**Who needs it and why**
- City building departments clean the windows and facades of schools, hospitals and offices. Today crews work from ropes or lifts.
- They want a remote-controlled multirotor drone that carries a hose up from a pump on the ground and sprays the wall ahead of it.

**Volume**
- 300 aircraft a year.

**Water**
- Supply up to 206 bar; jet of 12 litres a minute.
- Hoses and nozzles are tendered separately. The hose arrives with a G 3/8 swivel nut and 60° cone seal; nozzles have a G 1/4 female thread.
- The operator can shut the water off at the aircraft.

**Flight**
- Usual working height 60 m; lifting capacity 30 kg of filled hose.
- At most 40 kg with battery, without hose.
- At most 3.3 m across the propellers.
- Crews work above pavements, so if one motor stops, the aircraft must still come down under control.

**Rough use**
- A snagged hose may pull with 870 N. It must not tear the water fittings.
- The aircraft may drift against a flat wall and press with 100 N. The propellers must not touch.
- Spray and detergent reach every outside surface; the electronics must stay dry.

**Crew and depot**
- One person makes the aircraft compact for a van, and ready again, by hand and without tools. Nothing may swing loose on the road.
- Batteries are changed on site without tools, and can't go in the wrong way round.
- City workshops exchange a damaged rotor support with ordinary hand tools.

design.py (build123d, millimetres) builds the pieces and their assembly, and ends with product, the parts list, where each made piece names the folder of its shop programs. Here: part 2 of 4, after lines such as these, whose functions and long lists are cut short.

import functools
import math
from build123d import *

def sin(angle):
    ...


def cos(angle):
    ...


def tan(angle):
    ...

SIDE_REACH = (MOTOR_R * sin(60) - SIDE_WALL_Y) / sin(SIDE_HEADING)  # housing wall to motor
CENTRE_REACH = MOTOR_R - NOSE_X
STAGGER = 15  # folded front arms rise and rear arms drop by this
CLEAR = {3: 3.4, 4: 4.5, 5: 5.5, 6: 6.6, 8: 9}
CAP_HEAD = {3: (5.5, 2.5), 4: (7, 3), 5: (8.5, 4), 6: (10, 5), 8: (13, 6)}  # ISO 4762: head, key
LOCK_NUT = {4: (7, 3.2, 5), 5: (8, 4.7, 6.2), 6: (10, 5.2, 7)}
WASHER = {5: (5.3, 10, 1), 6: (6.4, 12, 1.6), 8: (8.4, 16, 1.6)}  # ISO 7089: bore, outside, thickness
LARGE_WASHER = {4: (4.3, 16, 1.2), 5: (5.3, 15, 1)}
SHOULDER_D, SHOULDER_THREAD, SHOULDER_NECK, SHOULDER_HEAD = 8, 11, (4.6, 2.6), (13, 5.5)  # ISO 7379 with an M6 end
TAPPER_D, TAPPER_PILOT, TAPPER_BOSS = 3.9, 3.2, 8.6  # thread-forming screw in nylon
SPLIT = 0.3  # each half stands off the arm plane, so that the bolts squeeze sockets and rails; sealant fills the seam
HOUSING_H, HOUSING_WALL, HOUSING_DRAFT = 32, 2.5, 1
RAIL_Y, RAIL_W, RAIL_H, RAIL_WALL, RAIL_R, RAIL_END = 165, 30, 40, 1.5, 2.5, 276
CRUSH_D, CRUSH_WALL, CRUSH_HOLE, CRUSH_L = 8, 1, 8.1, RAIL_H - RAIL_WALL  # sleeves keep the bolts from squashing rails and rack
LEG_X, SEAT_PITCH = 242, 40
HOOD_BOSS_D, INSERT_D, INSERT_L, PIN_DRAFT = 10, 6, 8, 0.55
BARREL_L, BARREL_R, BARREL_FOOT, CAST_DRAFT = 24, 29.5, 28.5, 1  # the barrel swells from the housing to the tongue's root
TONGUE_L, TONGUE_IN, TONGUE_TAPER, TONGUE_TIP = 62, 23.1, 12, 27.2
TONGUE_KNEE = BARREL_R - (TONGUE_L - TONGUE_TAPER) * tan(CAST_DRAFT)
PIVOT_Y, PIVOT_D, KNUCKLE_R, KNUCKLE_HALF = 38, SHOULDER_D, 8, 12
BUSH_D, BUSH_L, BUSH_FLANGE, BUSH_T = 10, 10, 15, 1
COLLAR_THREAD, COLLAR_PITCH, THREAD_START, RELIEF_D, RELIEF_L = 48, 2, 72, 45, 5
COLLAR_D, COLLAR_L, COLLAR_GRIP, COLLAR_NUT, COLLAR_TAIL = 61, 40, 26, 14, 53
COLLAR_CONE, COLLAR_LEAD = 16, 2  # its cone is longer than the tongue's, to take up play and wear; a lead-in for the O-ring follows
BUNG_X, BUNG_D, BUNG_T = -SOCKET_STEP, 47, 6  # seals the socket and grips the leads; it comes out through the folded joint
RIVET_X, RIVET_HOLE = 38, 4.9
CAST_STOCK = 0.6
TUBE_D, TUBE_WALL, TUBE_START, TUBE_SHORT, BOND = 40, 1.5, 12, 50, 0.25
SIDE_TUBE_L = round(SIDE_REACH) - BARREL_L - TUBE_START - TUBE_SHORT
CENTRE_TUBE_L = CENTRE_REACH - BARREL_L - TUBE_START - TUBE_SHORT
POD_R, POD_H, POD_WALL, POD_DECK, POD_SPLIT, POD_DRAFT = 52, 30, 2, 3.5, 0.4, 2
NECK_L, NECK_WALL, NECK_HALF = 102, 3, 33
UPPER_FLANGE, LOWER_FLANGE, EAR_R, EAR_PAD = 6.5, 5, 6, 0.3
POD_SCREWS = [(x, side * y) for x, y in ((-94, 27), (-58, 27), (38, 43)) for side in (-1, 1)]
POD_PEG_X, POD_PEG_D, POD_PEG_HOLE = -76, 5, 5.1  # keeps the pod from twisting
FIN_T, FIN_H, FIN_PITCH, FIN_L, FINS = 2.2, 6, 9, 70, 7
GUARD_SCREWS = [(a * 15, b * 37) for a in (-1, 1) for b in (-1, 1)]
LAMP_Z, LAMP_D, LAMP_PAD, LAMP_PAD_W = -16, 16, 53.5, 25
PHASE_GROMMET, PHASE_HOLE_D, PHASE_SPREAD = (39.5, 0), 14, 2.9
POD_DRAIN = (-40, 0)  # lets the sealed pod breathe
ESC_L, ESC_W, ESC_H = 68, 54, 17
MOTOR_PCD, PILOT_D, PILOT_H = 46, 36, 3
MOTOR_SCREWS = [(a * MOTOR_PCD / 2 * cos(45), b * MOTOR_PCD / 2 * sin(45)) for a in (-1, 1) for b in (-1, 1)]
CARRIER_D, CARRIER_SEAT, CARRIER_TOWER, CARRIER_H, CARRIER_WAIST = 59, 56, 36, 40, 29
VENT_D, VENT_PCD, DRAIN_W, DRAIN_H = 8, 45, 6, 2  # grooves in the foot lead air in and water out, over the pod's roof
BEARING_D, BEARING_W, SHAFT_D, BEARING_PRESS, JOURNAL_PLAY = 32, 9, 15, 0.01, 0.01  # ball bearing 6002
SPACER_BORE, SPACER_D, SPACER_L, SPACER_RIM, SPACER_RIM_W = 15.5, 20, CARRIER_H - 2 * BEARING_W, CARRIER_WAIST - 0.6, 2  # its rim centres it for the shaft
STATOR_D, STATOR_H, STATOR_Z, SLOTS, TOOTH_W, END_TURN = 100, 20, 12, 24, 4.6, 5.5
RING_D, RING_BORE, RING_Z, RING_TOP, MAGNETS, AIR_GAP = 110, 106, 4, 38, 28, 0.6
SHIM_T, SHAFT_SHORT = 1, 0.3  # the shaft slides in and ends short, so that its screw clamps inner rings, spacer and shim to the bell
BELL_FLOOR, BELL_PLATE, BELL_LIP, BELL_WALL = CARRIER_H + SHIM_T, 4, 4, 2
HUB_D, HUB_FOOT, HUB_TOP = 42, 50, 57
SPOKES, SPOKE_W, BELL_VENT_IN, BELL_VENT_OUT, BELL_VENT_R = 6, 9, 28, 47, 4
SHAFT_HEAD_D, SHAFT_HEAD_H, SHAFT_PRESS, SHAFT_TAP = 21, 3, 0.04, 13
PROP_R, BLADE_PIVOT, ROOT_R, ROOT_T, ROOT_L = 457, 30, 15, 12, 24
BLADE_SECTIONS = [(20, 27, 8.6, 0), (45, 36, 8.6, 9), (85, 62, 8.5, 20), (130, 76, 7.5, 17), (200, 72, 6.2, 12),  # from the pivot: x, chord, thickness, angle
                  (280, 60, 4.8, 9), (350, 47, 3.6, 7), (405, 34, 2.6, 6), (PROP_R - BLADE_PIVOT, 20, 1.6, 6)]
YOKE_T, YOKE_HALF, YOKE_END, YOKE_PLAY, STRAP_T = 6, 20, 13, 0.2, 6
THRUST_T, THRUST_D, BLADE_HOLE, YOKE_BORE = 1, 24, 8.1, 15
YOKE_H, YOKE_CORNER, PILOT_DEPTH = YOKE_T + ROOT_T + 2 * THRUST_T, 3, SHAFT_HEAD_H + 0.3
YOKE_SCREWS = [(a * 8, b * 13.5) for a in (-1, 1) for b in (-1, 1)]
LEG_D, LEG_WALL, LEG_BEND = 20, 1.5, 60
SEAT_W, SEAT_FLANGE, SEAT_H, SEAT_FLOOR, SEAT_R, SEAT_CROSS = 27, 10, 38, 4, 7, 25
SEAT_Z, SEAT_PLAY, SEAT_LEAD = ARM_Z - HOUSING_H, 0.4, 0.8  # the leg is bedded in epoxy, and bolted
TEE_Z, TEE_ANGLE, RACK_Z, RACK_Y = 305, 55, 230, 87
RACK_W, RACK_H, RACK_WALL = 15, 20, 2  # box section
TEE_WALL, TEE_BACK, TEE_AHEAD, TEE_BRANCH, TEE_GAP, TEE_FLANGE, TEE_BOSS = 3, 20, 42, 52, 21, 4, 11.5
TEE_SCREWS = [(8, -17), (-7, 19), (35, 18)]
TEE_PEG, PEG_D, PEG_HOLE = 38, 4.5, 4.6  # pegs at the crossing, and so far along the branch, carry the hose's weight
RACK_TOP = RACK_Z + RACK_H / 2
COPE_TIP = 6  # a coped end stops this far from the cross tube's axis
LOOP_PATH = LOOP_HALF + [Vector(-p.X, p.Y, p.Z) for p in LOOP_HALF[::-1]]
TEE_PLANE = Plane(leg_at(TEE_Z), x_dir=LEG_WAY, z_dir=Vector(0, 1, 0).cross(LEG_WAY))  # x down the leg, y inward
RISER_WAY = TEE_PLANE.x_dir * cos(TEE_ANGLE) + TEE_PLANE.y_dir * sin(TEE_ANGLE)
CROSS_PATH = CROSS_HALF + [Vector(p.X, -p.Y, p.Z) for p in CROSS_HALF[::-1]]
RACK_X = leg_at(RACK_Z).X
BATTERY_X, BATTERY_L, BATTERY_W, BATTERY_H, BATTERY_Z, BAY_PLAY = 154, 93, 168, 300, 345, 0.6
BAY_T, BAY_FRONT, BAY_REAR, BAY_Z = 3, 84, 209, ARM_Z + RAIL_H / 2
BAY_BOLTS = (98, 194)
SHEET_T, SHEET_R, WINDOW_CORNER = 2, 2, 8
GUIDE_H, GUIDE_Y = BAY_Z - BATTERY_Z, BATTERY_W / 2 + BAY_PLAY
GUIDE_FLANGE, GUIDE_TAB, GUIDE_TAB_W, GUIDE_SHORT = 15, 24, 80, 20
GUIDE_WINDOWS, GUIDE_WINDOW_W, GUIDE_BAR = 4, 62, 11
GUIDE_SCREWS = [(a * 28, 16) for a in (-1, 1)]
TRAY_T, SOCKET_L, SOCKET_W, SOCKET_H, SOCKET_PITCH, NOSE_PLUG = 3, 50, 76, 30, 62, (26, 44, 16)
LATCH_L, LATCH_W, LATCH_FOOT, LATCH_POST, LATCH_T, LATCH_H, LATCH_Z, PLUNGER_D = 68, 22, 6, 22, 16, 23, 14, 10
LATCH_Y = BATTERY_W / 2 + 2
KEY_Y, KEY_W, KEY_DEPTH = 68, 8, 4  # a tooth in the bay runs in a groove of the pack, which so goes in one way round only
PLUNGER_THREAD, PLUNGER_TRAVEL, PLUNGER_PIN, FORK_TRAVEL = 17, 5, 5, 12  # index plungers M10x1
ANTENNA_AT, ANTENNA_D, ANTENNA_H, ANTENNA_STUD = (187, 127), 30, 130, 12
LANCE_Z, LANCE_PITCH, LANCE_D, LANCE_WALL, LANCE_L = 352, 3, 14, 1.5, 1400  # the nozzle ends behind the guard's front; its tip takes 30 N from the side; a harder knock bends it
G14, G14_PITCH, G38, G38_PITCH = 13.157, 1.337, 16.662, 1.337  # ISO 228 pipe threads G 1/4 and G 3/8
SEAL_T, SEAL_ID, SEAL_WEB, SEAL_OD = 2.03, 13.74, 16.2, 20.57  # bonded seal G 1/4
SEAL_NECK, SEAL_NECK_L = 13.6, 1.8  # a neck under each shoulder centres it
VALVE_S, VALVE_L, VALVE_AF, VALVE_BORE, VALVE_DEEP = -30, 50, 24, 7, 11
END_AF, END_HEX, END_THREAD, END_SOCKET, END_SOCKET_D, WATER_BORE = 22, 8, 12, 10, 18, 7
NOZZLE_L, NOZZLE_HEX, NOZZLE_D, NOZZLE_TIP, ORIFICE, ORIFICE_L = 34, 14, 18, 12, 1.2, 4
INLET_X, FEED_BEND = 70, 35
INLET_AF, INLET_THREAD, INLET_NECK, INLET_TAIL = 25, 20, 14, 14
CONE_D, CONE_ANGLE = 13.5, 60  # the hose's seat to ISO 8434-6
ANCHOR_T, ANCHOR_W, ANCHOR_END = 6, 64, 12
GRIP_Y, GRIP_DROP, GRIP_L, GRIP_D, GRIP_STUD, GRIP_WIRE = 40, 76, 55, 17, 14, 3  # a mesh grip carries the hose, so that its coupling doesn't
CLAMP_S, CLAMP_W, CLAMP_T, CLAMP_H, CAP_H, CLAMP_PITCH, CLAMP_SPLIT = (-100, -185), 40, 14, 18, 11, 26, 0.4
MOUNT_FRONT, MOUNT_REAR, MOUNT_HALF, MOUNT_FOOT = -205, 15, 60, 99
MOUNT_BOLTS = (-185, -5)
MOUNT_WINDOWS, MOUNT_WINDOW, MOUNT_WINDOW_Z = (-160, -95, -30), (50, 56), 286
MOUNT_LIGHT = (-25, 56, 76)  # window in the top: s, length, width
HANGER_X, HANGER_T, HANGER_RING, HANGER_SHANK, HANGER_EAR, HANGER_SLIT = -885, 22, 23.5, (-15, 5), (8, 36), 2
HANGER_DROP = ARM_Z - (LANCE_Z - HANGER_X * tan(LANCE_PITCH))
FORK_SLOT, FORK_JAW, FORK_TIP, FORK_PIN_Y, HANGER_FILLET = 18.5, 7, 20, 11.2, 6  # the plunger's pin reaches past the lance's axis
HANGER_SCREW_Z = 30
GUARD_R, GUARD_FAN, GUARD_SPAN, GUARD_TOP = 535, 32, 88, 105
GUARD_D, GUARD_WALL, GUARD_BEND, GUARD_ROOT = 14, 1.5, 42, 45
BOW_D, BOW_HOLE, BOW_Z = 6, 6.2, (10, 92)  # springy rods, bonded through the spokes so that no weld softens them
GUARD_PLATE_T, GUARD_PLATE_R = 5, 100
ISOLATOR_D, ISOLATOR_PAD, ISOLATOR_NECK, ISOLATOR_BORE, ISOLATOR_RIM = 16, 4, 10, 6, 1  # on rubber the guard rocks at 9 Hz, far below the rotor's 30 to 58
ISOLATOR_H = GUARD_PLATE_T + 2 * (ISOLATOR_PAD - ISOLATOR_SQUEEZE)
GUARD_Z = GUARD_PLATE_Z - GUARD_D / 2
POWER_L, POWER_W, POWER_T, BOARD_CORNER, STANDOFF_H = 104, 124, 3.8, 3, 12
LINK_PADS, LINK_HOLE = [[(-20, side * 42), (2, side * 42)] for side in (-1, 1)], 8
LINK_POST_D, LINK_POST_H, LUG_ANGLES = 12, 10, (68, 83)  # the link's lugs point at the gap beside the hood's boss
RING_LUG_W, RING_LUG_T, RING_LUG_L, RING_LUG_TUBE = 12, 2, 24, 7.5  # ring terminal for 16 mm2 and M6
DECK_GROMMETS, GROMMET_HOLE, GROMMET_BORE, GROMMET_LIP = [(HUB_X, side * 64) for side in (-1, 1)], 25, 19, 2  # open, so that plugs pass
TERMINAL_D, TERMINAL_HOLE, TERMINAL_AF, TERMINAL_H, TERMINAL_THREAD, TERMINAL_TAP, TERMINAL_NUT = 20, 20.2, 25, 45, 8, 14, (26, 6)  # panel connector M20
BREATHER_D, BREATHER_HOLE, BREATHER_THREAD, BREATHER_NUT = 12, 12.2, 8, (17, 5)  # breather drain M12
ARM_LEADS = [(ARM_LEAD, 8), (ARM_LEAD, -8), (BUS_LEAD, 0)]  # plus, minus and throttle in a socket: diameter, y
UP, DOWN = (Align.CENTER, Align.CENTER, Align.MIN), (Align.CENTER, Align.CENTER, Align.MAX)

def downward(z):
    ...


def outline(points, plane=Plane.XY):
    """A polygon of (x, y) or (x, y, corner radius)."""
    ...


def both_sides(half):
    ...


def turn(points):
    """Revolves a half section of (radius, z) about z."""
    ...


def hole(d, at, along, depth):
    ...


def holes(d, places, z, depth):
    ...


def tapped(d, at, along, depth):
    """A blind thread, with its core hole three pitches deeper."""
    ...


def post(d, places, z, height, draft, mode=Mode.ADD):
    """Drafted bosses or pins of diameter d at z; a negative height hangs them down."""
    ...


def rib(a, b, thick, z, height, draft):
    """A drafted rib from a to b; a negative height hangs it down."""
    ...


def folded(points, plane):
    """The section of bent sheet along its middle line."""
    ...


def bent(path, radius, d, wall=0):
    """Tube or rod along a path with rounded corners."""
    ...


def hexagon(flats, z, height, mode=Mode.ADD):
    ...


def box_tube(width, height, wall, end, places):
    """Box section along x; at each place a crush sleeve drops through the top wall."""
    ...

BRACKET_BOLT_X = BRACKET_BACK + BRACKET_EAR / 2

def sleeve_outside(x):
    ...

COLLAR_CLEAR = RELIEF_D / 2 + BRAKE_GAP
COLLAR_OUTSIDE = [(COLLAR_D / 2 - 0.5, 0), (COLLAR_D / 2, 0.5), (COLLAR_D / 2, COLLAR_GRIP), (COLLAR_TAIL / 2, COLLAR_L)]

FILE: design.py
COLLAR_INSIDE = [(TONGUE_KNEE, 0), (TONGUE_KNEE - COLLAR_CONE * (TONGUE_KNEE - TONGUE_TIP) / TONGUE_TAPER, COLLAR_CONE), (COLLAR_CLEAR, COLLAR_CONE + COLLAR_LEAD),
                 (COLLAR_CLEAR, COLLAR_L - COLLAR_NUT - 2), (COLLAR_THREAD / 2, COLLAR_L - COLLAR_NUT), (COLLAR_THREAD / 2, COLLAR_L)]


def make_collar():
    """Its cone wedges the socket's tongue against the sleeve; z runs outward along the arm."""
    with BuildPart() as collar:
        turn(COLLAR_OUTSIDE + COLLAR_INSIDE[::-1])
    return collar.part


def make_bung():
    """z runs along the arm. The fitter slits it with a knife from the rim through all three holes, so that it opens for leads with plugs on.
    The socket squeezes the slit shut, and it isn't drawn"""
    with BuildPart() as bung:
        Cylinder(BUNG_D / 2, BUNG_T, align=UP)
        for d, y in ARM_LEADS:
            holes(d, [(y, 0)], 0, BUNG_T)
    return bung.part


def tube_peg_x(reach):
    return reach - BARREL_L - TUBE_START + POD_PEG_X


def arm_tube(length, reach, rivet_angles):
    with BuildPart() as tube:
        with BuildSketch(Plane.YZ):
            Circle(TUBE_D / 2)
            Circle(TUBE_D / 2 - TUBE_WALL, mode=Mode.SUBTRACT)
        extrude(amount=length)
        hole(POD_PEG_HOLE, (tube_peg_x(reach), 0, -TUBE_D), (0, 0, 1), 2 * TUBE_D)
        for angle in rivet_angles:
            hole(RIVET_HOLE, (RIVET_X - TUBE_START, 0, 0), (0, cos(angle), sin(angle)), TUBE_D)
    return tube.part


def make_side_arm_tube():
    return arm_tube(SIDE_TUBE_L, SIDE_REACH, (-STAGGER, STAGGER))


def make_centre_arm_tube():
    return arm_tube(CENTRE_TUBE_L, CENTRE_REACH, (0,))


# ================================================================ pods and motors
@functools.cache
def pod_skin(way):
    """The solid outside of the upper (1) or lower (-1) half."""
    face = Plane.XY.offset(POD_SPLIT) if way > 0 else downward(-POD_SPLIT)
    flange, height = UPPER_FLANGE if way > 0 else LOWER_FLANGE, POD_H - POD_SPLIT + CAST_STOCK * (way > 0)
    with BuildPart() as neck:
        extrude(outline(both_sides([(-NECK_L + 1, NECK_HALF), (0, NECK_HALF)]), face), POD_H, taper=POD_DRAFT)
        Cylinder(TUBE_D / 2 + NECK_WALL, 3 * NECK_L, rotation=(0, 90, 0), mode=Mode.INTERSECT)
    with BuildPart() as skin:
        post(2 * POD_R, [(0, 0)], way * POD_SPLIT, way * height, POD_DRAFT)
        fillet(skin.edges().filter_by(GeomType.CIRCLE).sort_by(Axis.Z)[-1 if way > 0 else 0], POD_WALL + 1 if way > 0 else 2 * POD_WALL + 2)
        add(neck.part)
        extrude(outline(both_sides([(-NECK_L, NECK_HALF, EAR_R), (-POD_R / 2, NECK_HALF)]), face), flange, taper=POD_DRAFT)
        for x, y in POD_SCREWS[-2:]:
            with BuildSketch(face):
                SlotCenterPoint((0.85 * x, 0.85 * y), (x, y), 2 * EAR_R)
            extrude(amount=flange, taper=POD_DRAFT)
        # a gusset between the neck's screws
        rib((POD_PEG_X, -NECK_HALF + 1), (POD_PEG_X, NECK_HALF - 1), 3.5, way * POD_SPLIT, way * 14, POD_DRAFT)
        if way < 0:
            rib((POD_R - 8, 0), (LAMP_PAD, 0), LAMP_PAD_W, -POD_SPLIT, 2 * LAMP_Z + 4, POD_DRAFT)
            for k in range(FINS):
                y = (k - (FINS - 1) / 2) * FIN_PITCH
                rib((-FIN_L / 2, y), (FIN_L / 2, y), FIN_T, -POD_H, -FIN_H, POD_DRAFT)
            post(8.5, GUARD_SCREWS, -POD_H, -FIN_H, POD_DRAFT)
    return skin.part


@functools.cache
def pod_casting(way):
    deep = POD_H - POD_SPLIT - (POD_DECK if way > 0 else POD_WALL)
    with BuildPart() as room:
        post(2 * (POD_R - POD_WALL), [(0, 0)], way * POD_SPLIT, way * deep, POD_DRAFT)
        fillet(room.edges().filter_by(GeomType.CIRCLE).sort_by(Axis.Z)[-1 if way > 0 else 0], 1.5 if way > 0 else POD_WALL + 2)
    with BuildPart() as casting:
        add(pod_skin(way))
        add(room.part, mode=Mode.SUBTRACT)
        hole(TUBE_D, (-NECK_L - 1, 0, 0), (1, 0, 0), NECK_L - POD_R / 2)
        post(2 * EAR_R - 2, POD_SCREWS[-2:], way * POD_SPLIT, -way * EAR_PAD, POD_DRAFT)  # the outer screws draw these pads together
        if way > 0:
            post(PILOT_D - 2 * CAST_STOCK, [(0, 0)], POD_H - POD_DECK, POD_DECK + 1, 2 * POD_DRAFT, Mode.SUBTRACT)
        else:
            post(POD_PEG_D, [(POD_PEG_X, 0)], -TUBE_D / 2 - 0.5, TUBE_WALL + 1.5, 2 * POD_DRAFT)
    return casting.part


def make_pod_top():
    with BuildPart() as top:
        add(pod_casting(1))
        hole(3 * POD_R, (0, 0, POD_H), (0, 0, 1), 2)
        for d, places in ((PILOT_D, [(0, 0)]), (CLEAR[5], MOTOR_SCREWS), (PHASE_HOLE_D, [PHASE_GROMMET])):
            holes(d, places, POD_H - POD_DECK, POD_DECK)
        holes(4, POD_SCREWS, 0, POD_SPLIT + UPPER_FLANGE)
    return top.part


LAMP_PLANE = Plane((LAMP_PAD + (LAMP_Z + POD_SPLIT) * tan(POD_DRAFT), 0, LAMP_Z), x_dir=(0, 1, 0), z_dir=(cos(POD_DRAFT), 0, -sin(POD_DRAFT)))


def make_pod_bottom():
    with BuildPart() as bottom:
        add(pod_casting(-1))
        holes(CLEAR[4], POD_SCREWS, -POD_SPLIT - LOWER_FLANGE, POD_SPLIT + LOWER_FLANGE)
        holes(CLEAR[4], [POD_DRAIN], -POD_H, POD_WALL)
        holes(4, GUARD_SCREWS, -POD_H - FIN_H, FIN_H + POD_WALL)
        hole(LAMP_D, LAMP_PLANE.origin, -LAMP_PLANE.z_dir, 8)
    return bottom.part


def make_pod_seal():
    """Sealant between the rims of the halves, and along the tube."""
    with BuildPart() as seal:
        with BuildSketch():
            Circle(POD_R)
            Rectangle(NECK_L - 1, TUBE_D + 2 * NECK_WALL, align=(Align.MAX, Align.CENTER))
            Circle(POD_R - POD_WALL, mode=Mode.SUBTRACT)
            Rectangle(NECK_L, TUBE_D, align=(Align.MAX, Align.CENTER), mode=Mode.SUBTRACT)
        extrude(amount=POD_SPLIT, both=True)
    return seal.part


CARRIER_VENTS = [(VENT_PCD / 2 * cos(a), VENT_PCD / 2 * sin(a)) for a in range(0, 360, 90)]
CARRIER_SHOULDER = STATOR_Z + STATOR_H + 1
CARRIER_TAP = 10
SEAT_RADIUS = (BEARING_D - BEARING_PRESS) / 2
CARRIER_FOOT = [(PILOT_D / 2 - 0.43, -PILOT_H), (PILOT_D / 2 - 0.03, 0.4 - PILOT_H), (PILOT_D / 2 - 0.03, 0), (CARRIER_D / 2 - 0.3, 0), (CARRIER_D / 2, 0.3), (CARRIER_D / 2, STATOR_Z)]
CARRIER_HEAD = [(CARRIER_TOWER / 2 - 0.5, CARRIER_H), (CARRIER_TOWER / 2, CARRIER_H - 0.5), (CARRIER_TOWER / 2, CARRIER_SHOULDER), (CARRIER_SEAT / 2 - 0.52, CARRIER_SHOULDER),
                (CARRIER_SEAT / 2 - 0.02, CARRIER_SHOULDER - 0.5), (CARRIER_SEAT / 2 - 0.02, STATOR_Z)]
LOWER_SEAT = [(SEAT_RADIUS + 0.4, -PILOT_H), (SEAT_RADIUS, 0.4 - PILOT_H), (SEAT_RADIUS, BEARING_W), (CARRIER_WAIST / 2, BEARING_W)]
UPPER_SEAT = [(SEAT_RADIUS + 0.4, CARRIER_H), (SEAT_RADIUS, CARRIER_H - 0.4), (SEAT_RADIUS, CARRIER_H - BEARING_W), (CARRIER_WAIST / 2, CARRIER_H - BEARING_W)]


def make_stator_carrier():
    with BuildPart() as carrier:
        turn(CARRIER_FOOT + CARRIER_HEAD[::-1] + UPPER_SEAT + LOWER_SEAT[::-1])
        for x, y in MOTOR_SCREWS:
            tapped(5, (x, y, 0), (0, 0, 1), CARRIER_TAP)
        holes(VENT_D, CARRIER_VENTS, 0, CARRIER_SHOULDER)
        with BuildSketch():
            with PolarLocations((VENT_PCD + CARRIER_D) / 4, len(CARRIER_VENTS)):
                SlotCenterToCenter((CARRIER_D - VENT_PCD) / 2, DRAIN_W)
        extrude(amount=DRAIN_H, mode=Mode.SUBTRACT)
    return carrier.part


SPACER_HALF = [(SPACER_D / 2, 0), (SPACER_D / 2, (SPACER_L - SPACER_RIM_W) / 2), (SPACER_RIM / 2, (SPACER_L - SPACER_RIM_W) / 2)]


def make_bearing_spacer():
    with BuildPart() as spacer:
        half = [(SPACER_BORE / 2, 0), *SPACER_HALF]
        turn(half + [(r, SPACER_L - z) for r, z in half[::-1]])
    return spacer.part


def bell_vent():
    """One of the windows between the spokes, through which the bell draws air over the windings."""
    with BuildSketch() as vent:
        with PolarLocations(0, 1, -180 / SPOKES):
            Polygon((0, 0), (RING_D, 0), (RING_D * cos(360 / SPOKES), RING_D * sin(360 / SPOKES)), align=None)
        offset(amount=-SPOKE_W / 2)
        Circle(BELL_VENT_OUT, mode=Mode.INTERSECT)
        Circle(BELL_VENT_IN, mode=Mode.SUBTRACT)
        fillet(vent.vertices(), BELL_VENT_R)
    return vent.sketch


BELL_TOP, BELL_RIM, LIP_R = BELL_FLOOR + BELL_PLATE, RING_TOP - BELL_LIP, RING_BORE / 2 - 0.03
BELL_OVER = [(HUB_D / 2 - 0.5, HUB_TOP), (HUB_D / 2, HUB_TOP - 0.5), (HUB_D / 2, BELL_TOP + 4), (HUB_FOOT / 2, BELL_TOP), (RING_D / 2 - 3, BELL_TOP), (RING_D / 2, BELL_TOP - 3)]
BELL_SKIRT = [(LIP_R - 0.5, BELL_RIM), (LIP_R, BELL_RIM + 0.5), (LIP_R, RING_TOP), (RING_D / 2, RING_TOP)]
BELL_UNDER = [(LIP_R - BELL_WALL, BELL_RIM), (LIP_R - BELL_WALL, BELL_FLOOR), (SHAFT_D / 2, BELL_FLOOR), (SHAFT_D / 2, HUB_TOP - 0.5), (SHAFT_D / 2 + 0.5, HUB_TOP)]


def make_bell():
    with BuildPart() as bell:
        turn(BELL_SKIRT + BELL_OVER[::-1] + BELL_UNDER[::-1])
        vent = bell_vent()
        with BuildSketch(Plane.XY.offset(BELL_FLOOR)):
            with PolarLocations(0, SPOKES):
                add(vent)
        extrude(amount=BELL_PLATE, mode=Mode.SUBTRACT)
        holes(4, YOKE_SCREWS, BELL_FLOOR, HUB_TOP - BELL_FLOOR)
    return bell.part


SHAFT_L, JOURNAL_R, SHAFT_HEAD_R = HUB_TOP + SHAFT_HEAD_H, (SHAFT_D - JOURNAL_PLAY) / 2, SHAFT_HEAD_D / 2 - 0.03
SHAFT_SECTION = [(JOURNAL_R - 0.5, SHAFT_SHORT), (JOURNAL_R, SHAFT_SHORT + 0.5), (JOURNAL_R, BELL_FLOOR - 0.5), ((SHAFT_D + SHAFT_PRESS) / 2, BELL_FLOOR), ((SHAFT_D + SHAFT_PRESS) / 2, HUB_TOP),
                 (SHAFT_HEAD_R, HUB_TOP), (SHAFT_HEAD_R, SHAFT_L - 0.5), (SHAFT_HEAD_R - 0.5, SHAFT_L)]


def make_motor_shaft():
    with BuildPart() as shaft:
        turn([(0, SHAFT_SHORT), *SHAFT_SECTION, (0, SHAFT_L)])
        tapped(6, (0, 0, 0), (0, 0, 1), SHAFT_TAP)
    return shaft.part


BLADE_BOLTS = [(side * BLADE_PIVOT, 0) for side in (-1, 1)]
YOKE_BLOCK = BLADE_PIVOT - ROOT_R - YOKE_PLAY


def yoke_block():
    """Between the blades' roots; its flanks stop them at right angles."""
    with BuildSketch() as block:
        RectangleRounded(2 * YOKE_BLOCK, 2 * YOKE_HALF, YOKE_CORNER)
    return block.sketch


def yoke_plan():
    x, y = YOKE_BLOCK - YOKE_CORNER, YOKE_HALF - YOKE_CORNER
    lean = math.degrees(math.atan2(y, BLADE_PIVOT - x) - math.asin((YOKE_END - YOKE_CORNER) / math.hypot(y, BLADE_PIVOT - x)))  # of the common tangent
    with BuildSketch() as plan:
        add(yoke_block())
        with Locations(*BLADE_BOLTS):
            Circle(YOKE_END)
        for side in (-1, 1):
            add(outline(both_sides([(side * (x + YOKE_CORNER * sin(lean)), y + YOKE_CORNER * cos(lean)), (side * (BLADE_PIVOT + YOKE_END * sin(lean)), YOKE_END * cos(lean))])))
    return plan.sketch


def make_yoke():
    with BuildPart() as yoke:
        extrude(yoke_plan(), YOKE_T)
        extrude(yoke_block(), YOKE_H)
        holes(SHAFT_HEAD_D, [(0, 0)], 0, PILOT_DEPTH)
        holes(YOKE_BORE, [(0, 0)], 0, YOKE_H)
        holes(CLEAR[4], YOKE_SCREWS, 0, YOKE_H)
        holes(BLADE_HOLE, BLADE_BOLTS, 0, YOKE_T)
    return yoke.part


def make_strap():
    with BuildPart() as strap:
        extrude(yoke_plan(), STRAP_T)
        holes(CLEAR[4], YOKE_SCREWS, 0, STRAP_T)
        holes(BLADE_HOLE, BLADE_BOLTS, 0, STRAP_T)
    return strap.part


# ================================================================ landing gear and rack
def make_leg_seat():
    """It hangs from z = 0."""
    with BuildPart() as seat:
        with BuildSketch():
            RectangleRounded(SEAT_PITCH + 2 * SEAT_R, SEAT_W, SEAT_R)
        extrude(amount=-SEAT_FLANGE)
        with BuildSketch():
            RectangleRounded(SEAT_W, SEAT_W, SEAT_R)
        extrude(amount=-SEAT_H)
        holes(LEG_D + SEAT_PLAY, [(0, 0)], -SEAT_H, SEAT_H - SEAT_FLOOR)
        with Locations((0, 0, -SEAT_H)):
            Cone((LEG_D + SEAT_PLAY) / 2 + SEAT_LEAD, (LEG_D + SEAT_PLAY) / 2, SEAT_LEAD, align=UP, mode=Mode.SUBTRACT)
        holes(5, [(side * SEAT_PITCH / 2, 0) for side in (-1, 1)], -SEAT_FLANGE, SEAT_FLANGE)
        hole(CLEAR[5], (0, -SEAT_W, -SEAT_CROSS), (0, 1, 0), 2 * SEAT_W)
    return seat.part


LOOP_PEGS = [[Vector(side * v.X, v.Y, v.Z) for v in (TEE_PLANE.origin, TEE_PLANE.z_dir)] for side in (-1, 1)]  # place, direction
CROSS_PEGS = [[Vector(v.X, side * v.Y, v.Z) for v in (TEE_PLANE.origin + RISER_WAY * TEE_PEG, TEE_PLANE.z_dir)] for side in (-1, 1)]


def make_landing_loop():
    with BuildPart() as loop:
        bent(LOOP_PATH, LEG_BEND, LEG_D, LEG_WALL)
        for side in (-1, 1):
            hole(CLEAR[5], (side * LEG_X, RAIL_Y - LEG_D, SEAT_Z - SEAT_CROSS), (0, 1, 0), 2 * LEG_D)
        for at, along in LOOP_PEGS:
            hole(PEG_HOLE, at - along * LEG_D, along, 2 * LEG_D)
    return loop.part


def make_cross_tube():
    with BuildPart() as tube:
        bent(CROSS_PATH, LEG_BEND, LEG_D, LEG_WALL)
        for at, along in CROSS_PEGS:
            hole(PEG_HOLE, at - along * LEG_D, along, 2 * LEG_D)
    return tube.part


RACK_HOLES, RACK_SLEEVE_L = [(x, 0) for x in (*MOUNT_BOLTS, INLET_X, -BRACKET_BOLT_X)], RACK_H - RACK_WALL


def make_rack_tube():
    with BuildPart() as tube:
        box_tube(RACK_W, RACK_H, RACK_WALL, RACK_X - COPE_TIP, RACK_HOLES)
        for side in (-1, 1):
            hole(LEG_D, (side * RACK_X, -RACK_W, 0), (0, 1, 0), 2 * RACK_W)
    return tube.part


def make_rack_sleeve():
    return make_ring(CRUSH_D - 2 * CRUSH_WALL, CRUSH_D, RACK_SLEEVE_L)


def tee_screws(hand):
    return [(x, hand * y) for x, y in TEE_SCREWS]


@functools.cache
def tee_skin(hand):
    """The solid outside of a clamp half: the leg lies along x. The half that the screws cut into (hand -1) has the taller bosses."""
    r, branch = LEG_D / 2 + TEE_WALL, Vector(cos(TEE_ANGLE), sin(TEE_ANGLE))
    tip = [branch * TEE_BRANCH + Vector(-branch.Y, branch.X) * side * (r + 1) for side in (-1, 1)]
    plan = [(-TEE_BACK, -r - 1), (-2, -r - 11), (18, -r - 11), (TEE_AHEAD, -r - 1), (TEE_AHEAD, tip[0].Y - 8), (tip[0].X, tip[0].Y), (tip[1].X, tip[1].Y), (-TEE_BACK, r + 7)]
    plan = outline([(x, hand * y, 2) for x, y in plan], Plane.XY.offset(SPLIT))
    with BuildPart() as skin:
        Cylinder(r, 2 * TEE_BRANCH, rotation=(0, 90, 0))
        with Locations(Plane((0, 0, 0), z_dir=(branch.X, hand * branch.Y, 0))):
            Cylinder(r - 0.2, 2 * TEE_BRANCH, align=UP)
        extrude(plan, r, taper=HOUSING_DRAFT, mode=Mode.INTERSECT)
        extrude(plan, TEE_FLANGE, taper=HOUSING_DRAFT)
        post(TAPPER_BOSS, tee_screws(hand), SPLIT, TEE_BOSS if hand < 0 else TEE_FLANGE + 2, HOUSING_DRAFT)
    return skin.part


def tee_half(hand):
    with BuildPart() as half:
        add(tee_skin(hand))
        hole(LEG_D, (-TEE_BRANCH, 0, 0), (1, 0, 0), 2 * TEE_BRANCH)
        way = Vector(cos(TEE_ANGLE), hand * sin(TEE_ANGLE))
        hole(LEG_D, way * 2, way, TEE_BRANCH)
        post(PEG_D, [(0, 0), (way.X * TEE_PEG, way.Y * TEE_PEG)], LEG_D / 2 + 0.5, -LEG_WALL - 1.5, 2 * HOUSING_DRAFT)
        post(TAPPER_PILOT + 0.1 if hand < 0 else CLEAR[4], tee_screws(hand), 0, SPLIT + TEE_BOSS, PIN_DRAFT, Mode.SUBTRACT)
    return half.part


def make_tee_cap():
    return tee_half(1)


def make_tee_base():
    return tee_half(-1)


# ================================================================ battery bay
GUIDE_BOLTS = [(x, side * (GUIDE_Y + y)) for side in (-1, 1) for x, y in GUIDE_SCREWS]
GUIDE_WINDOW_H = (GUIDE_H - 2 * GUIDE_SHORT + GUIDE_BAR) / GUIDE_WINDOWS - GUIDE_BAR
GUIDE_WINDOW_Z = [GUIDE_SHORT + GUIDE_WINDOW_H / 2 + k * (GUIDE_WINDOW_H + GUIDE_BAR) for k in range(GUIDE_WINDOWS)]
BAY_WINDOWS = [(BAY_FRONT + 46, side * (GUIDE_Y + GUIDE_TAB + 22)) for side in (-1, 1)]


def make_bay_plate():
    with BuildPart() as plate:
        with BuildSketch():
            with Locations(((BAY_FRONT + BAY_REAR) / 2, 0)):
                RectangleRounded(BAY_REAR - BAY_FRONT, 2 * RAIL_Y + RAIL_W - 4, 8)
            with Locations((BATTERY_X, 0)):
                RectangleRounded(BATTERY_L + 2 * BAY_PLAY, BATTERY_W + 2 * BAY_PLAY, 5, mode=Mode.SUBTRACT)
            with Locations((BATTERY_X - BATTERY_L / 2, KEY_Y)):
                RectangleRounded(2 * KEY_DEPTH, KEY_W, 1)
            with Locations(*BAY_WINDOWS):
                RectangleRounded(62, 32, WINDOW_CORNER, mode=Mode.SUBTRACT)
        extrude(amount=BAY_T)
        holes(CLEAR[5], [(x, side * RAIL_Y) for x in BAY_BOLTS for side in (-1, 1)], 0, BAY_T)
        holes(CLEAR[4], [(BATTERY_X + x, y) for x, y in GUIDE_BOLTS], 0, BAY_T)
        holes(ANTENNA_STUD + 0.2, [ANTENNA_AT], 0, BAY_T)
    return plate.part


def make_battery_guide():
    """A ladder-like channel; y = 0 is the face that the battery slides on."""
    x, y = BATTERY_L / 2 + BAY_PLAY + SHEET_T / 2, SHEET_T / 2
    with BuildPart() as guide:
        extrude(folded([(-x, -GUIDE_FLANGE), (-x, y), (x, y), (x, -GUIDE_FLANGE)], Plane.XY.offset(GUIDE_SHORT)), GUIDE_H - 2 * GUIDE_SHORT)
        extrude(folded([(GUIDE_TAB, y), (y, y), (y, GUIDE_H - y), (GUIDE_TAB, GUIDE_H - y)], Plane.YZ), GUIDE_TAB_W / 2, both=True)
        with BuildSketch(Plane.XZ):
            with Locations(*[(0, z) for z in GUIDE_WINDOW_Z]):
                RectangleRounded(GUIDE_WINDOW_W, GUIDE_WINDOW_H, WINDOW_CORNER)
        extrude(amount=SHEET_T, both=True, mode=Mode.SUBTRACT)
        holes(CLEAR[4], GUIDE_SCREWS, 0, GUIDE_H)
    return guide.part


SOCKET_SCREWS = [(0, side * SOCKET_PITCH / 2) for side in (-1, 1)]


def make_battery_tray():
    with BuildPart() as tray:
        with BuildSketch():
            RectangleRounded(GUIDE_TAB_W, 2 * (GUIDE_Y + GUIDE_TAB), 6)
            RectangleRounded(NOSE_PLUG[0] + 1, NOSE_PLUG[1] + 1, 4, mode=Mode.SUBTRACT)
            with Locations(*[(0, side * 60) for side in (-1, 1)]):
                RectangleRounded(52, 28, WINDOW_CORNER, mode=Mode.SUBTRACT)
        extrude(amount=TRAY_T)
        holes(CLEAR[4], GUIDE_BOLTS + SOCKET_SCREWS, 0, TRAY_T)
    return tray.part


LATCH_SCREWS = [(x, GUIDE_Y + y - LATCH_Y) for x, y in GUIDE_SCREWS]


def latch_plans():
    """The foot and the post."""
    return [outline([(-length / 2, 0, r), (length / 2, 0, r), (length / 2, width, r), (-length / 2, width, r)]) for length, width, r in ((LATCH_L, LATCH_W, 4), (LATCH_POST, LATCH_T, 2))]


def make_latch_block():
    """Carries the battery's plunger, on two of the guide's screws; y = 0 faces the battery."""
    with BuildPart() as block:
        for plan, height in zip(latch_plans(), (LATCH_FOOT, LATCH_H)):
            extrude(plan, height)
        holes(CLEAR[4], LATCH_SCREWS, 0, LATCH_FOOT)
        hole(PLUNGER_D, (0, 0, LATCH_Z), (0, 1, 0), LATCH_T)
    return block.part


# ================================================================ lance and water way
LANCE = Location((0, 0, LANCE_Z), (0, LANCE_PITCH, 0))
MOUNT_TOP = -CLAMP_H - CLAMP_SPLIT  # under the lance's axis
CLAMP_BOLTS = [(s, side * CLAMP_PITCH / 2) for s in CLAMP_S for side in (-1, 1)]
LANCE_REAR = VALVE_S - VALVE_L / 2 - SEAL_T  # the shoulders of the weld ends
LANCE_FRONT = LANCE_REAR - 2 * END_HEX - LANCE_L
FEED_FRONT = VALVE_S + VALVE_L / 2 + SEAL_T
ANCHOR_TOP = RACK_TOP + ANCHOR_T
FEED_PATH = [(LANCE * Pos(FEED_FRONT + END_HEX, 0, 0)).position, Vector(INLET_X, 0, LANCE_Z - INLET_X * tan(LANCE_PITCH)), Vector(INLET_X, 0, ANCHOR_TOP + END_HEX)]
MOUNT_STUB = 2 * SHEET_T + SHEET_R  # each bend carries this much of the wall


def mount_wall():
    """The corners (x, z) of a side wall between its two bends."""
    top = [(LANCE * Pos(s, 0, MOUNT_TOP - MOUNT_STUB)).position for s in (MOUNT_FRONT, MOUNT_REAR)]
    return [(p.X, p.Z) for p in top] + [(MOUNT_REAR, RACK_TOP + MOUNT_STUB), (MOUNT_FRONT, RACK_TOP + MOUNT_STUB)]


def make_lance_mount():
    """A top hat that stands on the rack; its top has the lance's slope."""
    wall, top, foot = MOUNT_HALF + SHEET_T / 2, MOUNT_TOP - SHEET_T / 2, RACK_TOP + SHEET_T / 2
    slope = Plane(LANCE * Plane.YZ.offset(MOUNT_FRONT).location)
    with BuildPart() as mount:
        extrude(folded([(-wall, MOUNT_TOP - MOUNT_STUB), (-wall, top), (wall, top), (wall, MOUNT_TOP - MOUNT_STUB)], slope), MOUNT_REAR - MOUNT_FRONT)
        for side in (-1, 1):
            extrude(outline(mount_wall(), Plane.XZ.offset(side * wall)), SHEET_T / 2, both=True)
            extrude(folded([(side * wall, RACK_TOP + MOUNT_STUB), (side * wall, foot), (side * MOUNT_FOOT, foot)], Plane.YZ.offset(MOUNT_FRONT)), MOUNT_REAR - MOUNT_FRONT)
        with BuildSketch(Plane.XZ):
            with Locations(*[(x, MOUNT_WINDOW_Z) for x in MOUNT_WINDOWS]):
                RectangleRounded(*MOUNT_WINDOW, WINDOW_CORNER)
        extrude(amount=MOUNT_FOOT, both=True, mode=Mode.SUBTRACT)
        with BuildSketch(Plane(LANCE * Pos(MOUNT_LIGHT[0], 0, MOUNT_TOP))):
            RectangleRounded(*MOUNT_LIGHT[1:], WINDOW_CORNER)
        extrude(amount=-SHEET_T, mode=Mode.SUBTRACT)
        for s, y in CLAMP_BOLTS:
            hole(CLEAR[5], (LANCE * Pos(s, y, MOUNT_TOP)).position, -LANCE.z_axis.direction, SHEET_T)
        holes(CLEAR[5], [(x, side * RACK_Y) for x in MOUNT_BOLTS for side in (-1, 1)], RACK_TOP, SHEET_T)
    return mount.part


def clamp_half(height, screw_hole):
    """The lance runs along z."""
    with BuildPart() as clamp:
        extrude(outline([(-CLAMP_W / 2, CLAMP_SPLIT), (CLAMP_W / 2, CLAMP_SPLIT), (CLAMP_W / 2, CLAMP_SPLIT + height, 2), (-CLAMP_W / 2, CLAMP_SPLIT + height, 2)]), CLAMP_T)
        holes(LANCE_D, [(0, 0)], 0, CLAMP_T)
        for side in (-1, 1):
            hole(screw_hole, (side * CLAMP_PITCH / 2, 0, CLAMP_T / 2), (0, 1, 0), CLAMP_SPLIT + height)
    return clamp.part


def make_lance_saddle():
    return clamp_half(CLAMP_H, 5)


def make_lance_cap():
    return clamp_half(CAP_H, CLEAR[5])


def make_lance_tube():
    with BuildPart() as tube:
        Cylinder(LANCE_D / 2, LANCE_L, align=UP)
        holes(LANCE_D - 2 * LANCE_WALL, [(0, 0)], 0, LANCE_L)
    return tube.part


def make_feed_tube():
    with BuildPart() as tube:
        bent(FEED_PATH, FEED_BEND, LANCE_D, LANCE_WALL)
    return tube.part

# the socket that a tube is welded into
SOCKET_TOP, SOCKET_R = END_HEX + END_SOCKET, LANCE_D / 2 + 0.1
SOCKET_OUTSIDE = [(END_SOCKET_D / 2 - 0.2, SOCKET_TOP), (END_SOCKET_D / 2, SOCKET_TOP - 0.2), (END_SOCKET_D / 2, END_HEX)]
SOCKET_INSIDE = [(SOCKET_R + 0.3, SOCKET_TOP), (SOCKET_R, SOCKET_TOP - 0.3), (SOCKET_R, END_HEX), (WATER_BORE / 2, END_HEX)]
END_THREADS = [(G14, G14_PITCH, -END_THREAD, -SEAL_NECK_L, 2)]  # diameter, pitch, tip, shoulder, width of the relief
INLET_THREADS = [(G38, G38_PITCH, -INLET_NECK - INLET_TAIL, -INLET_NECK, 2), (INLET_THREAD, 1.5, -INLET_NECK, 0, 2.5)]
RELIEF_DEPTH = 1


def cone_seat(d, tip):
    return [(d / 2, tip), (WATER_BORE / 2, tip + (d - WATER_BORE) / 2 / tan(CONE_ANGLE / 2))]


def seal_neck(d):
    return [(d / 2, -SEAL_NECK_L), (d / 2, 0)] if d else []


def weld_fitting(flats, threads, cone=0, neck=0):
    """A hexagon with male threads below it and a socket above."""
    studs = []
    for d, _, tip, shoulder, relief in threads:
        r, root = d / 2, d / 2 - RELIEF_DEPTH
        studs += [(root, tip), (r, tip + RELIEF_DEPTH), (r, shoulder - relief), (root, shoulder - relief), (root, shoulder)]
    with BuildPart() as fitting:
        mouth = cone_seat(cone, studs[0][1])[::-1] if cone else [(WATER_BORE / 2, studs[0][1])]
        turn([*mouth, *studs, *seal_neck(neck), *SOCKET_OUTSIDE[::-1], *SOCKET_INSIDE])
        hexagon(flats, 0, END_HEX)
        holes(WATER_BORE, [(0, 0)], 0, END_HEX)
    return fitting.part


def make_weld_end():
    """G 1/4 male to ISO 228; z = 0 is its sealing shoulder."""
    return weld_fitting(END_AF, END_THREADS, neck=SEAL_NECK)


def make_inlet():
    """Hangs in the anchor plate at z = 0 and takes the hose on a G 3/8 male thread to ISO 228."""
    return weld_fitting(INLET_AF, INLET_THREADS, CONE_D)


NOZZLE_TAP, NOZZLE_CORE, NOZZLE_CORE_L, THROAT_D = 11.5, 11.8, 16, 6
THROAT_L = NOZZLE_L - ORIFICE_L - THROAT_D / 2 / tan(59)
NOZZLE_OUTSIDE = [(NOZZLE_TIP / 2, NOZZLE_L), (NOZZLE_D / 2, NOZZLE_HEX + 6), (NOZZLE_D / 2, NOZZLE_HEX)]


def make_nozzle():
    """Bought, with a hardened orifice: a pencil jet of 12 litres a minute at 200 bar, G 1/4 female to ISO 228."""
    with BuildPart() as nozzle:
        hexagon(END_AF, 0, NOZZLE_HEX)
        turn([(0, NOZZLE_L), *NOZZLE_OUTSIDE, (0, NOZZLE_HEX)])
        holes(G14, [(0, 0)], 0, NOZZLE_TAP)
        holes(ORIFICE, [(0, 0)], 0, NOZZLE_L)
        for d, depth in ((NOZZLE_CORE, NOZZLE_CORE_L), (THROAT_D, THROAT_L)):
            revolve(outline([(0, 0), (d / 2, 0), (d / 2, depth), (0, depth + d / 2 / tan(59))], Plane.XZ), Axis.Z, mode=Mode.SUBTRACT)
    return nozzle.part


def make_anchor_plate():
    with BuildPart() as plate:
        with BuildSketch():
            Circle(ANCHOR_W / 2)
            lean = math.degrees(math.asin((ANCHOR_W / 2 - ANCHOR_END) / RACK_Y))
            for side in (-1, 1):
                with Locations((0, side * RACK_Y)):
                    Circle(ANCHOR_END)
                Polygon(*[(a * r * cos(lean), side * (y + r * sin(lean))) for a, r, y in ((1, ANCHOR_W / 2, 0), (1, ANCHOR_END, RACK_Y), (-1, ANCHOR_END, RACK_Y), (-1, ANCHOR_W / 2, 0))], align=None)
        extrude(amount=ANCHOR_T)
        holes(INLET_THREAD + 0.3, [(0, 0)], 0, ANCHOR_T)
        holes(CLEAR[5], [(0, side * y) for y in (RACK_Y, GRIP_Y) for side in (-1, 1)], 0, ANCHOR_T)
    return plate.part


FORK_TOP, FORK_FOOT = FORK_SLOT / 2 + FORK_JAW - HANGER_DROP, -FORK_SLOT / 2 - PLUNGER_THREAD - HANGER_DROP


def hanger_plan():
    """Seen along the arm: a slit ring, a shank, and a fork that lets go of the lance when the arm folds."""
    (left, right), (ear, top), low = HANGER_SHANK, HANGER_EAR, FORK_FOOT
    with BuildSketch() as plan:
        add(outline([(left, 0), (left, low, 2 * HANGER_FILLET), (FORK_TIP, low, 2), (FORK_TIP, FORK_TOP, 2), (right, FORK_TOP, HANGER_FILLET), (right, 0)]))
        add(outline([(-ear, 0), (ear, 0), (ear, top, 2), (-ear, top, 2)]))
        Circle(HANGER_RING)
        fillet([v for v in plan.vertices() if abs(math.hypot(v.X, v.Y) - HANGER_RING) < 0.01 and abs(v.Y) > 1], HANGER_FILLET)
        with Locations((FORK_TIP, -HANGER_DROP)):
            SlotCenterToCenter(2 * FORK_TIP, FORK_SLOT, mode=Mode.SUBTRACT)
    return plan.sketch


HANGER_POCKET = (sum(HANGER_SHANK) / 2, -HANGER_DROP / 2 - 8, HANGER_DROP - 80, 12)  # middle, length, width


def hanger_window():
    with BuildSketch() as window:
        with Locations(HANGER_POCKET[:2]):
            SlotOverall(*HANGER_POCKET[2:], rotation=90)
    return window.sketch


def make_hanger():
    with BuildPart() as hanger:
        extrude(hanger_plan(), HANGER_T)
        holes(TUBE_D, [(0, 0)], 0, HANGER_T)
        with BuildSketch():
            with Locations((0, HANGER_SCREW_Z)):
                Rectangle(HANGER_SLIT, 2 * HANGER_RING)
        extrude(amount=HANGER_T, mode=Mode.SUBTRACT)
        extrude(hanger_window(), HANGER_T, mode=Mode.SUBTRACT)
        hole(5, (0, HANGER_SCREW_Z, HANGER_T / 2), (-1, 0, 0), HANGER_RING)
        hole(CLEAR[5], (0, HANGER_SCREW_Z, HANGER_T / 2), (1, 0, 0), HANGER_RING)
        hole(PLUNGER_D, (FORK_PIN_Y, FORK_FOOT, HANGER_T / 2), (0, 1, 0), PLUNGER_THREAD + FORK_SLOT / 2)
    return hanger.part


# ================================================================ guard
SPOKE_PATH = [Vector(GUARD_ROOT, 0, GUARD_Z), Vector(GUARD_R, 0, GUARD_Z), Vector(GUARD_R, 0, GUARD_TOP)]
SPOKE_ENDS = [Plane(end, z_dir=end - SPOKE_PATH[1]).location for end in SPOKE_PATH[::2]]
BOW_HOLES = [Vector(GUARD_R, 0, z) for z in BOW_Z]


def make_guard_plate():
    x, y = GUARD_SCREWS[-1]
    with BuildPart() as plate:
        extrude(outline(both_sides([(-x - ISOLATOR_NECK, y + ISOLATOR_NECK, ISOLATOR_NECK), (GUARD_PLATE_R * cos(GUARD_FAN + 8), GUARD_PLATE_R * sin(GUARD_FAN + 8), 8), (GUARD_PLATE_R, 16, 30)])), GUARD_PLATE_T)
        holes(ISOLATOR_NECK, GUARD_SCREWS, 0, GUARD_PLATE_T)
        holes(30, [(-2, 0)], 0, GUARD_PLATE_T)
    return plate.part


def make_guard_spoke():
    with BuildPart() as spoke:
        bent(SPOKE_PATH, GUARD_BEND, GUARD_D, GUARD_WALL)
        for at in BOW_HOLES:
            hole(BOW_HOLE, at - Vector(0, GUARD_D), (0, 1, 0), 2 * GUARD_D)
    return spoke.part


def make_guard_bow():
    with BuildPart() as bow:
        with BuildSketch(Plane.XZ):
            with Locations((GUARD_R, 0)):
                Circle(BOW_D / 2)
        revolve(axis=Axis.Z, revolution_arc=GUARD_SPAN)
    return bow.part


# ================================================================ bought: fasteners and bearings
@functools.cache
def make_cap_screw(d, length):
    head, key = CAP_HEAD[d]
    with BuildPart() as screw:
        turn([(0, -length), (0.39 * d, -length), (d / 2, 0.11 * d - length), (d / 2, 0), (head / 2, 0), (head / 2, 0.9 * d), (head / 2 - 0.1 * d, d), (0, d)])
        hexagon(key, d, -0.55 * d, Mode.SUBTRACT)
    return screw.part


@functools.cache
def make_lock_nut(d):
    flats, height, top = LOCK_NUT[d]
    with BuildPart() as nut:
        hexagon(flats, 0, height)
        turn([(0, height), (0.47 * flats, height), (0.4 * flats, top), (0, top)])
        holes(d, [(0, 0)], 0, top)
    return nut.part


def make_tapping_screw(length):
    with BuildPart() as screw:
        turn([(0, -length), (0.4, -length), (TAPPER_D / 2, 3.1 - length), (TAPPER_D / 2, 0), (3.7, 0), (3.7, 1.9), (2.45, 3.2), (0, 3.2)])
        with Locations((0, 0, 3.2)):
            Box(4, 0.9, 3.4, mode=Mode.SUBTRACT)
            Box(0.9, 4, 3.4, mode=Mode.SUBTRACT)
    return screw.part


def make_shoulder_screw(length):
    r, tip, (neck, neck_l), (head, height) = SHOULDER_D / 2 - 0.01, -length - SHOULDER_THREAD, SHOULDER_NECK, SHOULDER_HEAD
    with BuildPart() as screw:
        turn([(0, tip), (2.4, tip), (3, tip + 0.6), (3, -length - neck_l), (neck / 2, -length - neck_l), (neck / 2, -length), (r, -length), (r, 0),
              (head / 2, 0), (head / 2, height - 0.5), (head / 2 - 0.5, height), (0, height)])
        hexagon(4, height, -3.3, Mode.SUBTRACT)
    return screw.part


def make_o_ring(root, cord):
    """Stretched onto the diameter root."""
    with BuildPart() as ring:
        Torus((root + cord) / 2, cord / 2)
    return ring.part


def make_ring(bore, d, height, z=0):
    """Washers, shims, inserts and standoffs."""
    with BuildPart() as ring:
        turn([(bore / 2, z), (d / 2, z), (d / 2, z + height), (bore / 2, z + height)])
    return ring.part


def make_panel_nut(d, flats, height):
    with BuildPart() as nut:
        hexagon(flats, 0, height)
        holes(d, [(0, 0)], 0, height)
    return nut.part


def make_bush():
    bore, r = PIVOT_D / 2 + 0.02, BUSH_D / 2
    with BuildPart() as bush:
        turn([(bore, BUSH_T - BUSH_L), (r - 0.3, BUSH_T - BUSH_L), (r, BUSH_T - BUSH_L + 0.5), (r, 0), (BUSH_FLANGE / 2, 0), (BUSH_FLANGE / 2, BUSH_T), (bore, BUSH_T)])
    return bush.part


RIVET_GRIP = sleeve_outside(RIVET_X + 5) - TUBE_D / 2 + TUBE_WALL + 0.3


def make_rivet():
    with BuildPart() as rivet:
        turn([(0, 1), (1.5, 1), (1.5, 2), (3.2, 1.6), (5, 0.7), (5, 0), (2.4, 0), (2.4, -RIVET_GRIP), (3.3, -RIVET_GRIP - 0.3), (3.5, -RIVET_GRIP - 2), (2.6, -RIVET_GRIP - 4.8), (0, -RIVET_GRIP - 4.8)])
    return rivet.part


def make_bearing_outer():
    r, w = BEARING_D / 2, BEARING_W
    with BuildPart() as ring:
        turn([(10.3, 0.3), (13.5, 0.3), (13.5, 0), (r, 0), (r, w), (13.5, w), (13.5, w - 0.3), (10.3, w - 0.3)])
    return ring.part


def make_grommet(d, panel, bores, lip=GROMMET_LIP, pad=2):
    """For a hole d in a panel that stands on z = 0. One that seals has a bore (diameter, x, y) for each lead, slit from the rim."""
    r, flange = d / 2, d / 2 + lip
    with BuildPart() as grommet:
        turn([(0, -pad), (flange, -pad, 0.8), (flange, 0), (r, 0), (r, panel), (flange, panel), (flange, panel + pad, 0.8), (0, panel + pad)])
        for bore, x, y in bores:
            holes(bore, [(x, y)], -pad, panel + 2 * pad)
    return grommet.part


def make_guard_isolator():
    """One of a pair; its pad lies on the plate at z = 0."""
    bore, neck, r = ISOLATOR_BORE / 2, ISOLATOR_NECK / 2, ISOLATOR_D / 2
    with BuildPart() as isolator:
        turn([(bore, -GUARD_PLATE_T / 2), (neck, -GUARD_PLATE_T / 2), (neck, 0), (r, 0), (r, ISOLATOR_PAD, 0.8), (bore, ISOLATOR_PAD)])
    return isolator.part


def make_isolator_sleeve():
    """Its rim lies on the pod at z = 0, and the screw bears on its end."""
    r, end = ISOLATOR_BORE / 2, -ISOLATOR_RIM - ISOLATOR_H
    with BuildPart() as sleeve:
        turn([(0, 0), (ISOLATOR_D / 2, 0), (ISOLATOR_D / 2, -ISOLATOR_RIM), (r, -ISOLATOR_RIM), (r, end), (0, end)])
        holes(LARGE_WASHER[4][0], [(0, 0)], end, -end)
    return sleeve.part


def make_rubber_sleeve(tube_d, d, length):
    """Bonded on a tube that runs along z."""
    with BuildPart() as sleeve:
        Cylinder(d / 2, length)
        fillet(sleeve.edges().filter_by(GeomType.CIRCLE), (d - tube_d) / 4)
        holes(tube_d + 0.05, [(0, 0)], -length / 2, length)
    return sleeve.part


def make_tube_cap():
    """Ribbed insert; z = 0 is the tube's end."""
    r, bore = GUARD_D / 2, GUARD_D / 2 - GUARD_WALL + 0.02
    with BuildPart() as cap:
        turn([(bore - 1.5, -9), (bore - 0.6, -9), (bore, -8), (bore, 0), (r, 0), (r, 3, 2), (0, 3), (0, 0), (bore - 1.5, 0)])
    return cap.part


def make_battery_terminal():
    """Panel socket and cable plug in one, latched; z = 0 is the plate's outer face, and its post reaches the board."""
    r = TERMINAL_AF / 2 - 0.5
    with BuildPart() as terminal:
        turn([(0, -STANDOFF_H), (8, -STANDOFF_H), (8, -TERMINAL_THREAD), (TERMINAL_D / 2, -TERMINAL_THREAD), (TERMINAL_D / 2, 0), (r, 0), (r, 26, 1), (r - 2, 28), (r - 3, TERMINAL_H, 2), (0, TERMINAL_H)])
        hexagon(TERMINAL_AF, 1, 5.5)
        holes(8, [(0, 0)], -STANDOFF_H, TERMINAL_TAP)
    return terminal.part


def make_link_post():
    """Soldered into the board, whose top is z = 0."""
    r = LINK_HOLE / 2 - 0.1
    with BuildPart() as link_post:
        turn([(3, -POWER_T), (r, -POWER_T), (r, 0), (LINK_POST_D / 2, 0), (LINK_POST_D / 2, LINK_POST_H), (3, LINK_POST_H)])
    return link_post.part


def make_ring_lug():
    """Crimped on its lead, which leaves along x."""
    r, palm = RING_LUG_TUBE / 2, RING_LUG_W / 2
    with BuildPart() as lug:
        with BuildSketch():
            SlotCenterPoint((palm / 2, 0), (0, 0), RING_LUG_W)
        extrude(amount=RING_LUG_T)
        with Locations(Plane((palm + 1, 0, r), z_dir=(1, 0, 0))):
            Cylinder(r, RING_LUG_L - palm - 1, align=UP)
        holes(WASHER[6][0], [(0, 0)], 0, RING_LUG_T)
    return lug.part


def make_breather():
    """It lets air through both ways and water out; z = 0 is the plate's outer face. Its filter isn't drawn"""
    with BuildPart() as breather:
        hexagon(BREATHER_NUT[0], 0, 4)
        turn([(0, -BREATHER_THREAD), (BREATHER_D / 2, -BREATHER_THREAD), (BREATHER_D / 2, 4), (8, 4), (8, 8, 2), (0, 8)])
        holes(BREATHER_D / 2, [(0, 0)], -BREATHER_THREAD, BREATHER_THREAD)
    return breather.part


# ================================================================ bought: propulsion
def make_stator_core():
    with BuildPart() as core:
        with BuildSketch():
            with PolarLocations(STATOR_D / 2 - 1.1, SLOTS):
                Rectangle(2.4, 10.4)
            with PolarLocations((STATOR_D + CARRIER_SEAT) / 4, SLOTS):
                Rectangle((STATOR_D - CARRIER_SEAT) / 2 - 2, TOOTH_W)
            Circle(CARRIER_SEAT / 2 + 5)
            Circle(STATOR_D / 2, mode=Mode.INTERSECT)
            Circle(CARRIER_SEAT / 2, mode=Mode.SUBTRACT)
        extrude(amount=STATOR_H)
    return core.part


def make_windings():
    """One coil on each tooth, and the ring of links below them."""
    inner, outer = CARRIER_SEAT / 2 + 6, STATOR_D / 2 - 2.6
    with BuildPart() as coil:
        with BuildSketch(Plane.YZ.offset(inner)):
            add(outline([(-2.5, -END_TURN), (2.5, -END_TURN), (4.3, -2), (4.3, STATOR_H + 2), (2.5, STATOR_H + END_TURN), (-2.5, STATOR_H + END_TURN), (-4.3, STATOR_H + 2), (-4.3, -2)]))
            Rectangle(TOOTH_W, STATOR_H, align=(Align.CENTER, Align.MIN), mode=Mode.SUBTRACT)
        extrude(amount=outer - inner)
    with BuildPart() as windings:
        turn([(inner + 4, -END_TURN - 1.5), (outer - 3, -END_TURN - 1.5), (outer - 3, 1 - END_TURN), (inner + 4, 1 - END_TURN)])
        with PolarLocations(0, SLOTS):
            add(coil.part)
    return windings.part


def make_magnet_ring():
    face = STATOR_D / 2 + AIR_GAP
    with BuildPart() as ring:
        add(make_ring(RING_BORE, RING_D, RING_TOP - RING_Z, RING_Z))
        with BuildSketch(Plane.XY.offset(STATOR_Z - 1)):
            with PolarLocations(face + 1.4, MAGNETS):
                Rectangle(2.8, 9)
        extrude(amount=STATOR_H + 2)
    return ring.part


ESC_POSTS = -ESC_L / 2 + 14  # its terminals face the tube


def make_speed_controller():
    with BuildPart() as controller:
        Box(ESC_L, ESC_W, ESC_H, align=UP)
        fillet(controller.edges().filter_by(Axis.Z), 9)
        with Locations((ESC_POSTS + 4, 0, ESC_H)):
            Box(8, 24, 19, align=UP)
        with Locations(*[(-2, side * 20, ESC_H + 5) for side in (-1, 1)]):
            Cylinder(5.5, 28, rotation=(0, 90, 0))  # link capacitors
    return controller.part


def make_lamp():
    with BuildPart() as lamp:
        with BuildSketch(Plane.XZ):
            with BuildLine():
                Polyline((0, -8), (LAMP_D / 2, -8), (LAMP_D / 2, 0), (11, 0), (11, 3))
                RadiusArc((11, 3), (0, 10), -12.2)
                Line((0, 10), (0, -8))
            make_face()
        revolve(axis=Axis.Z)
    return lamp.part


def make_blade(hand):
    """hand 1 turns anticlockwise, seen from above; the origin is its pivot."""
    with BuildPart() as blade:
        for x, chord, thick, angle in BLADE_SECTIONS:
            camber, points = 0.04 * chord * min(angle / 9, 1), []
            for k in range(14):
                u, v = cos(k * 360 / 14), sin(k * 360 / 14)
                y, z = chord / 2 * u - 0.1 * (chord - 27) * (chord > 27), thick / 2 * v * (0.92 + 0.35 * u) + camber * (0.5 - u * u)
                points.append((hand * (y * cos(angle) - z * sin(angle)), y * sin(angle) + z * cos(angle)))
            with BuildSketch(Plane.YZ.offset(x)):
                with BuildLine():
                    Spline(*points, periodic=True)
                make_face()
        loft()
        with BuildSketch():
            Circle(ROOT_R)
            Rectangle(ROOT_L, 2 * ROOT_R, align=(Align.MIN, Align.CENTER))
            Circle(BLADE_HOLE / 2, mode=Mode.SUBTRACT)
        extrude(amount=ROOT_T / 2, both=True)
    return blade.part
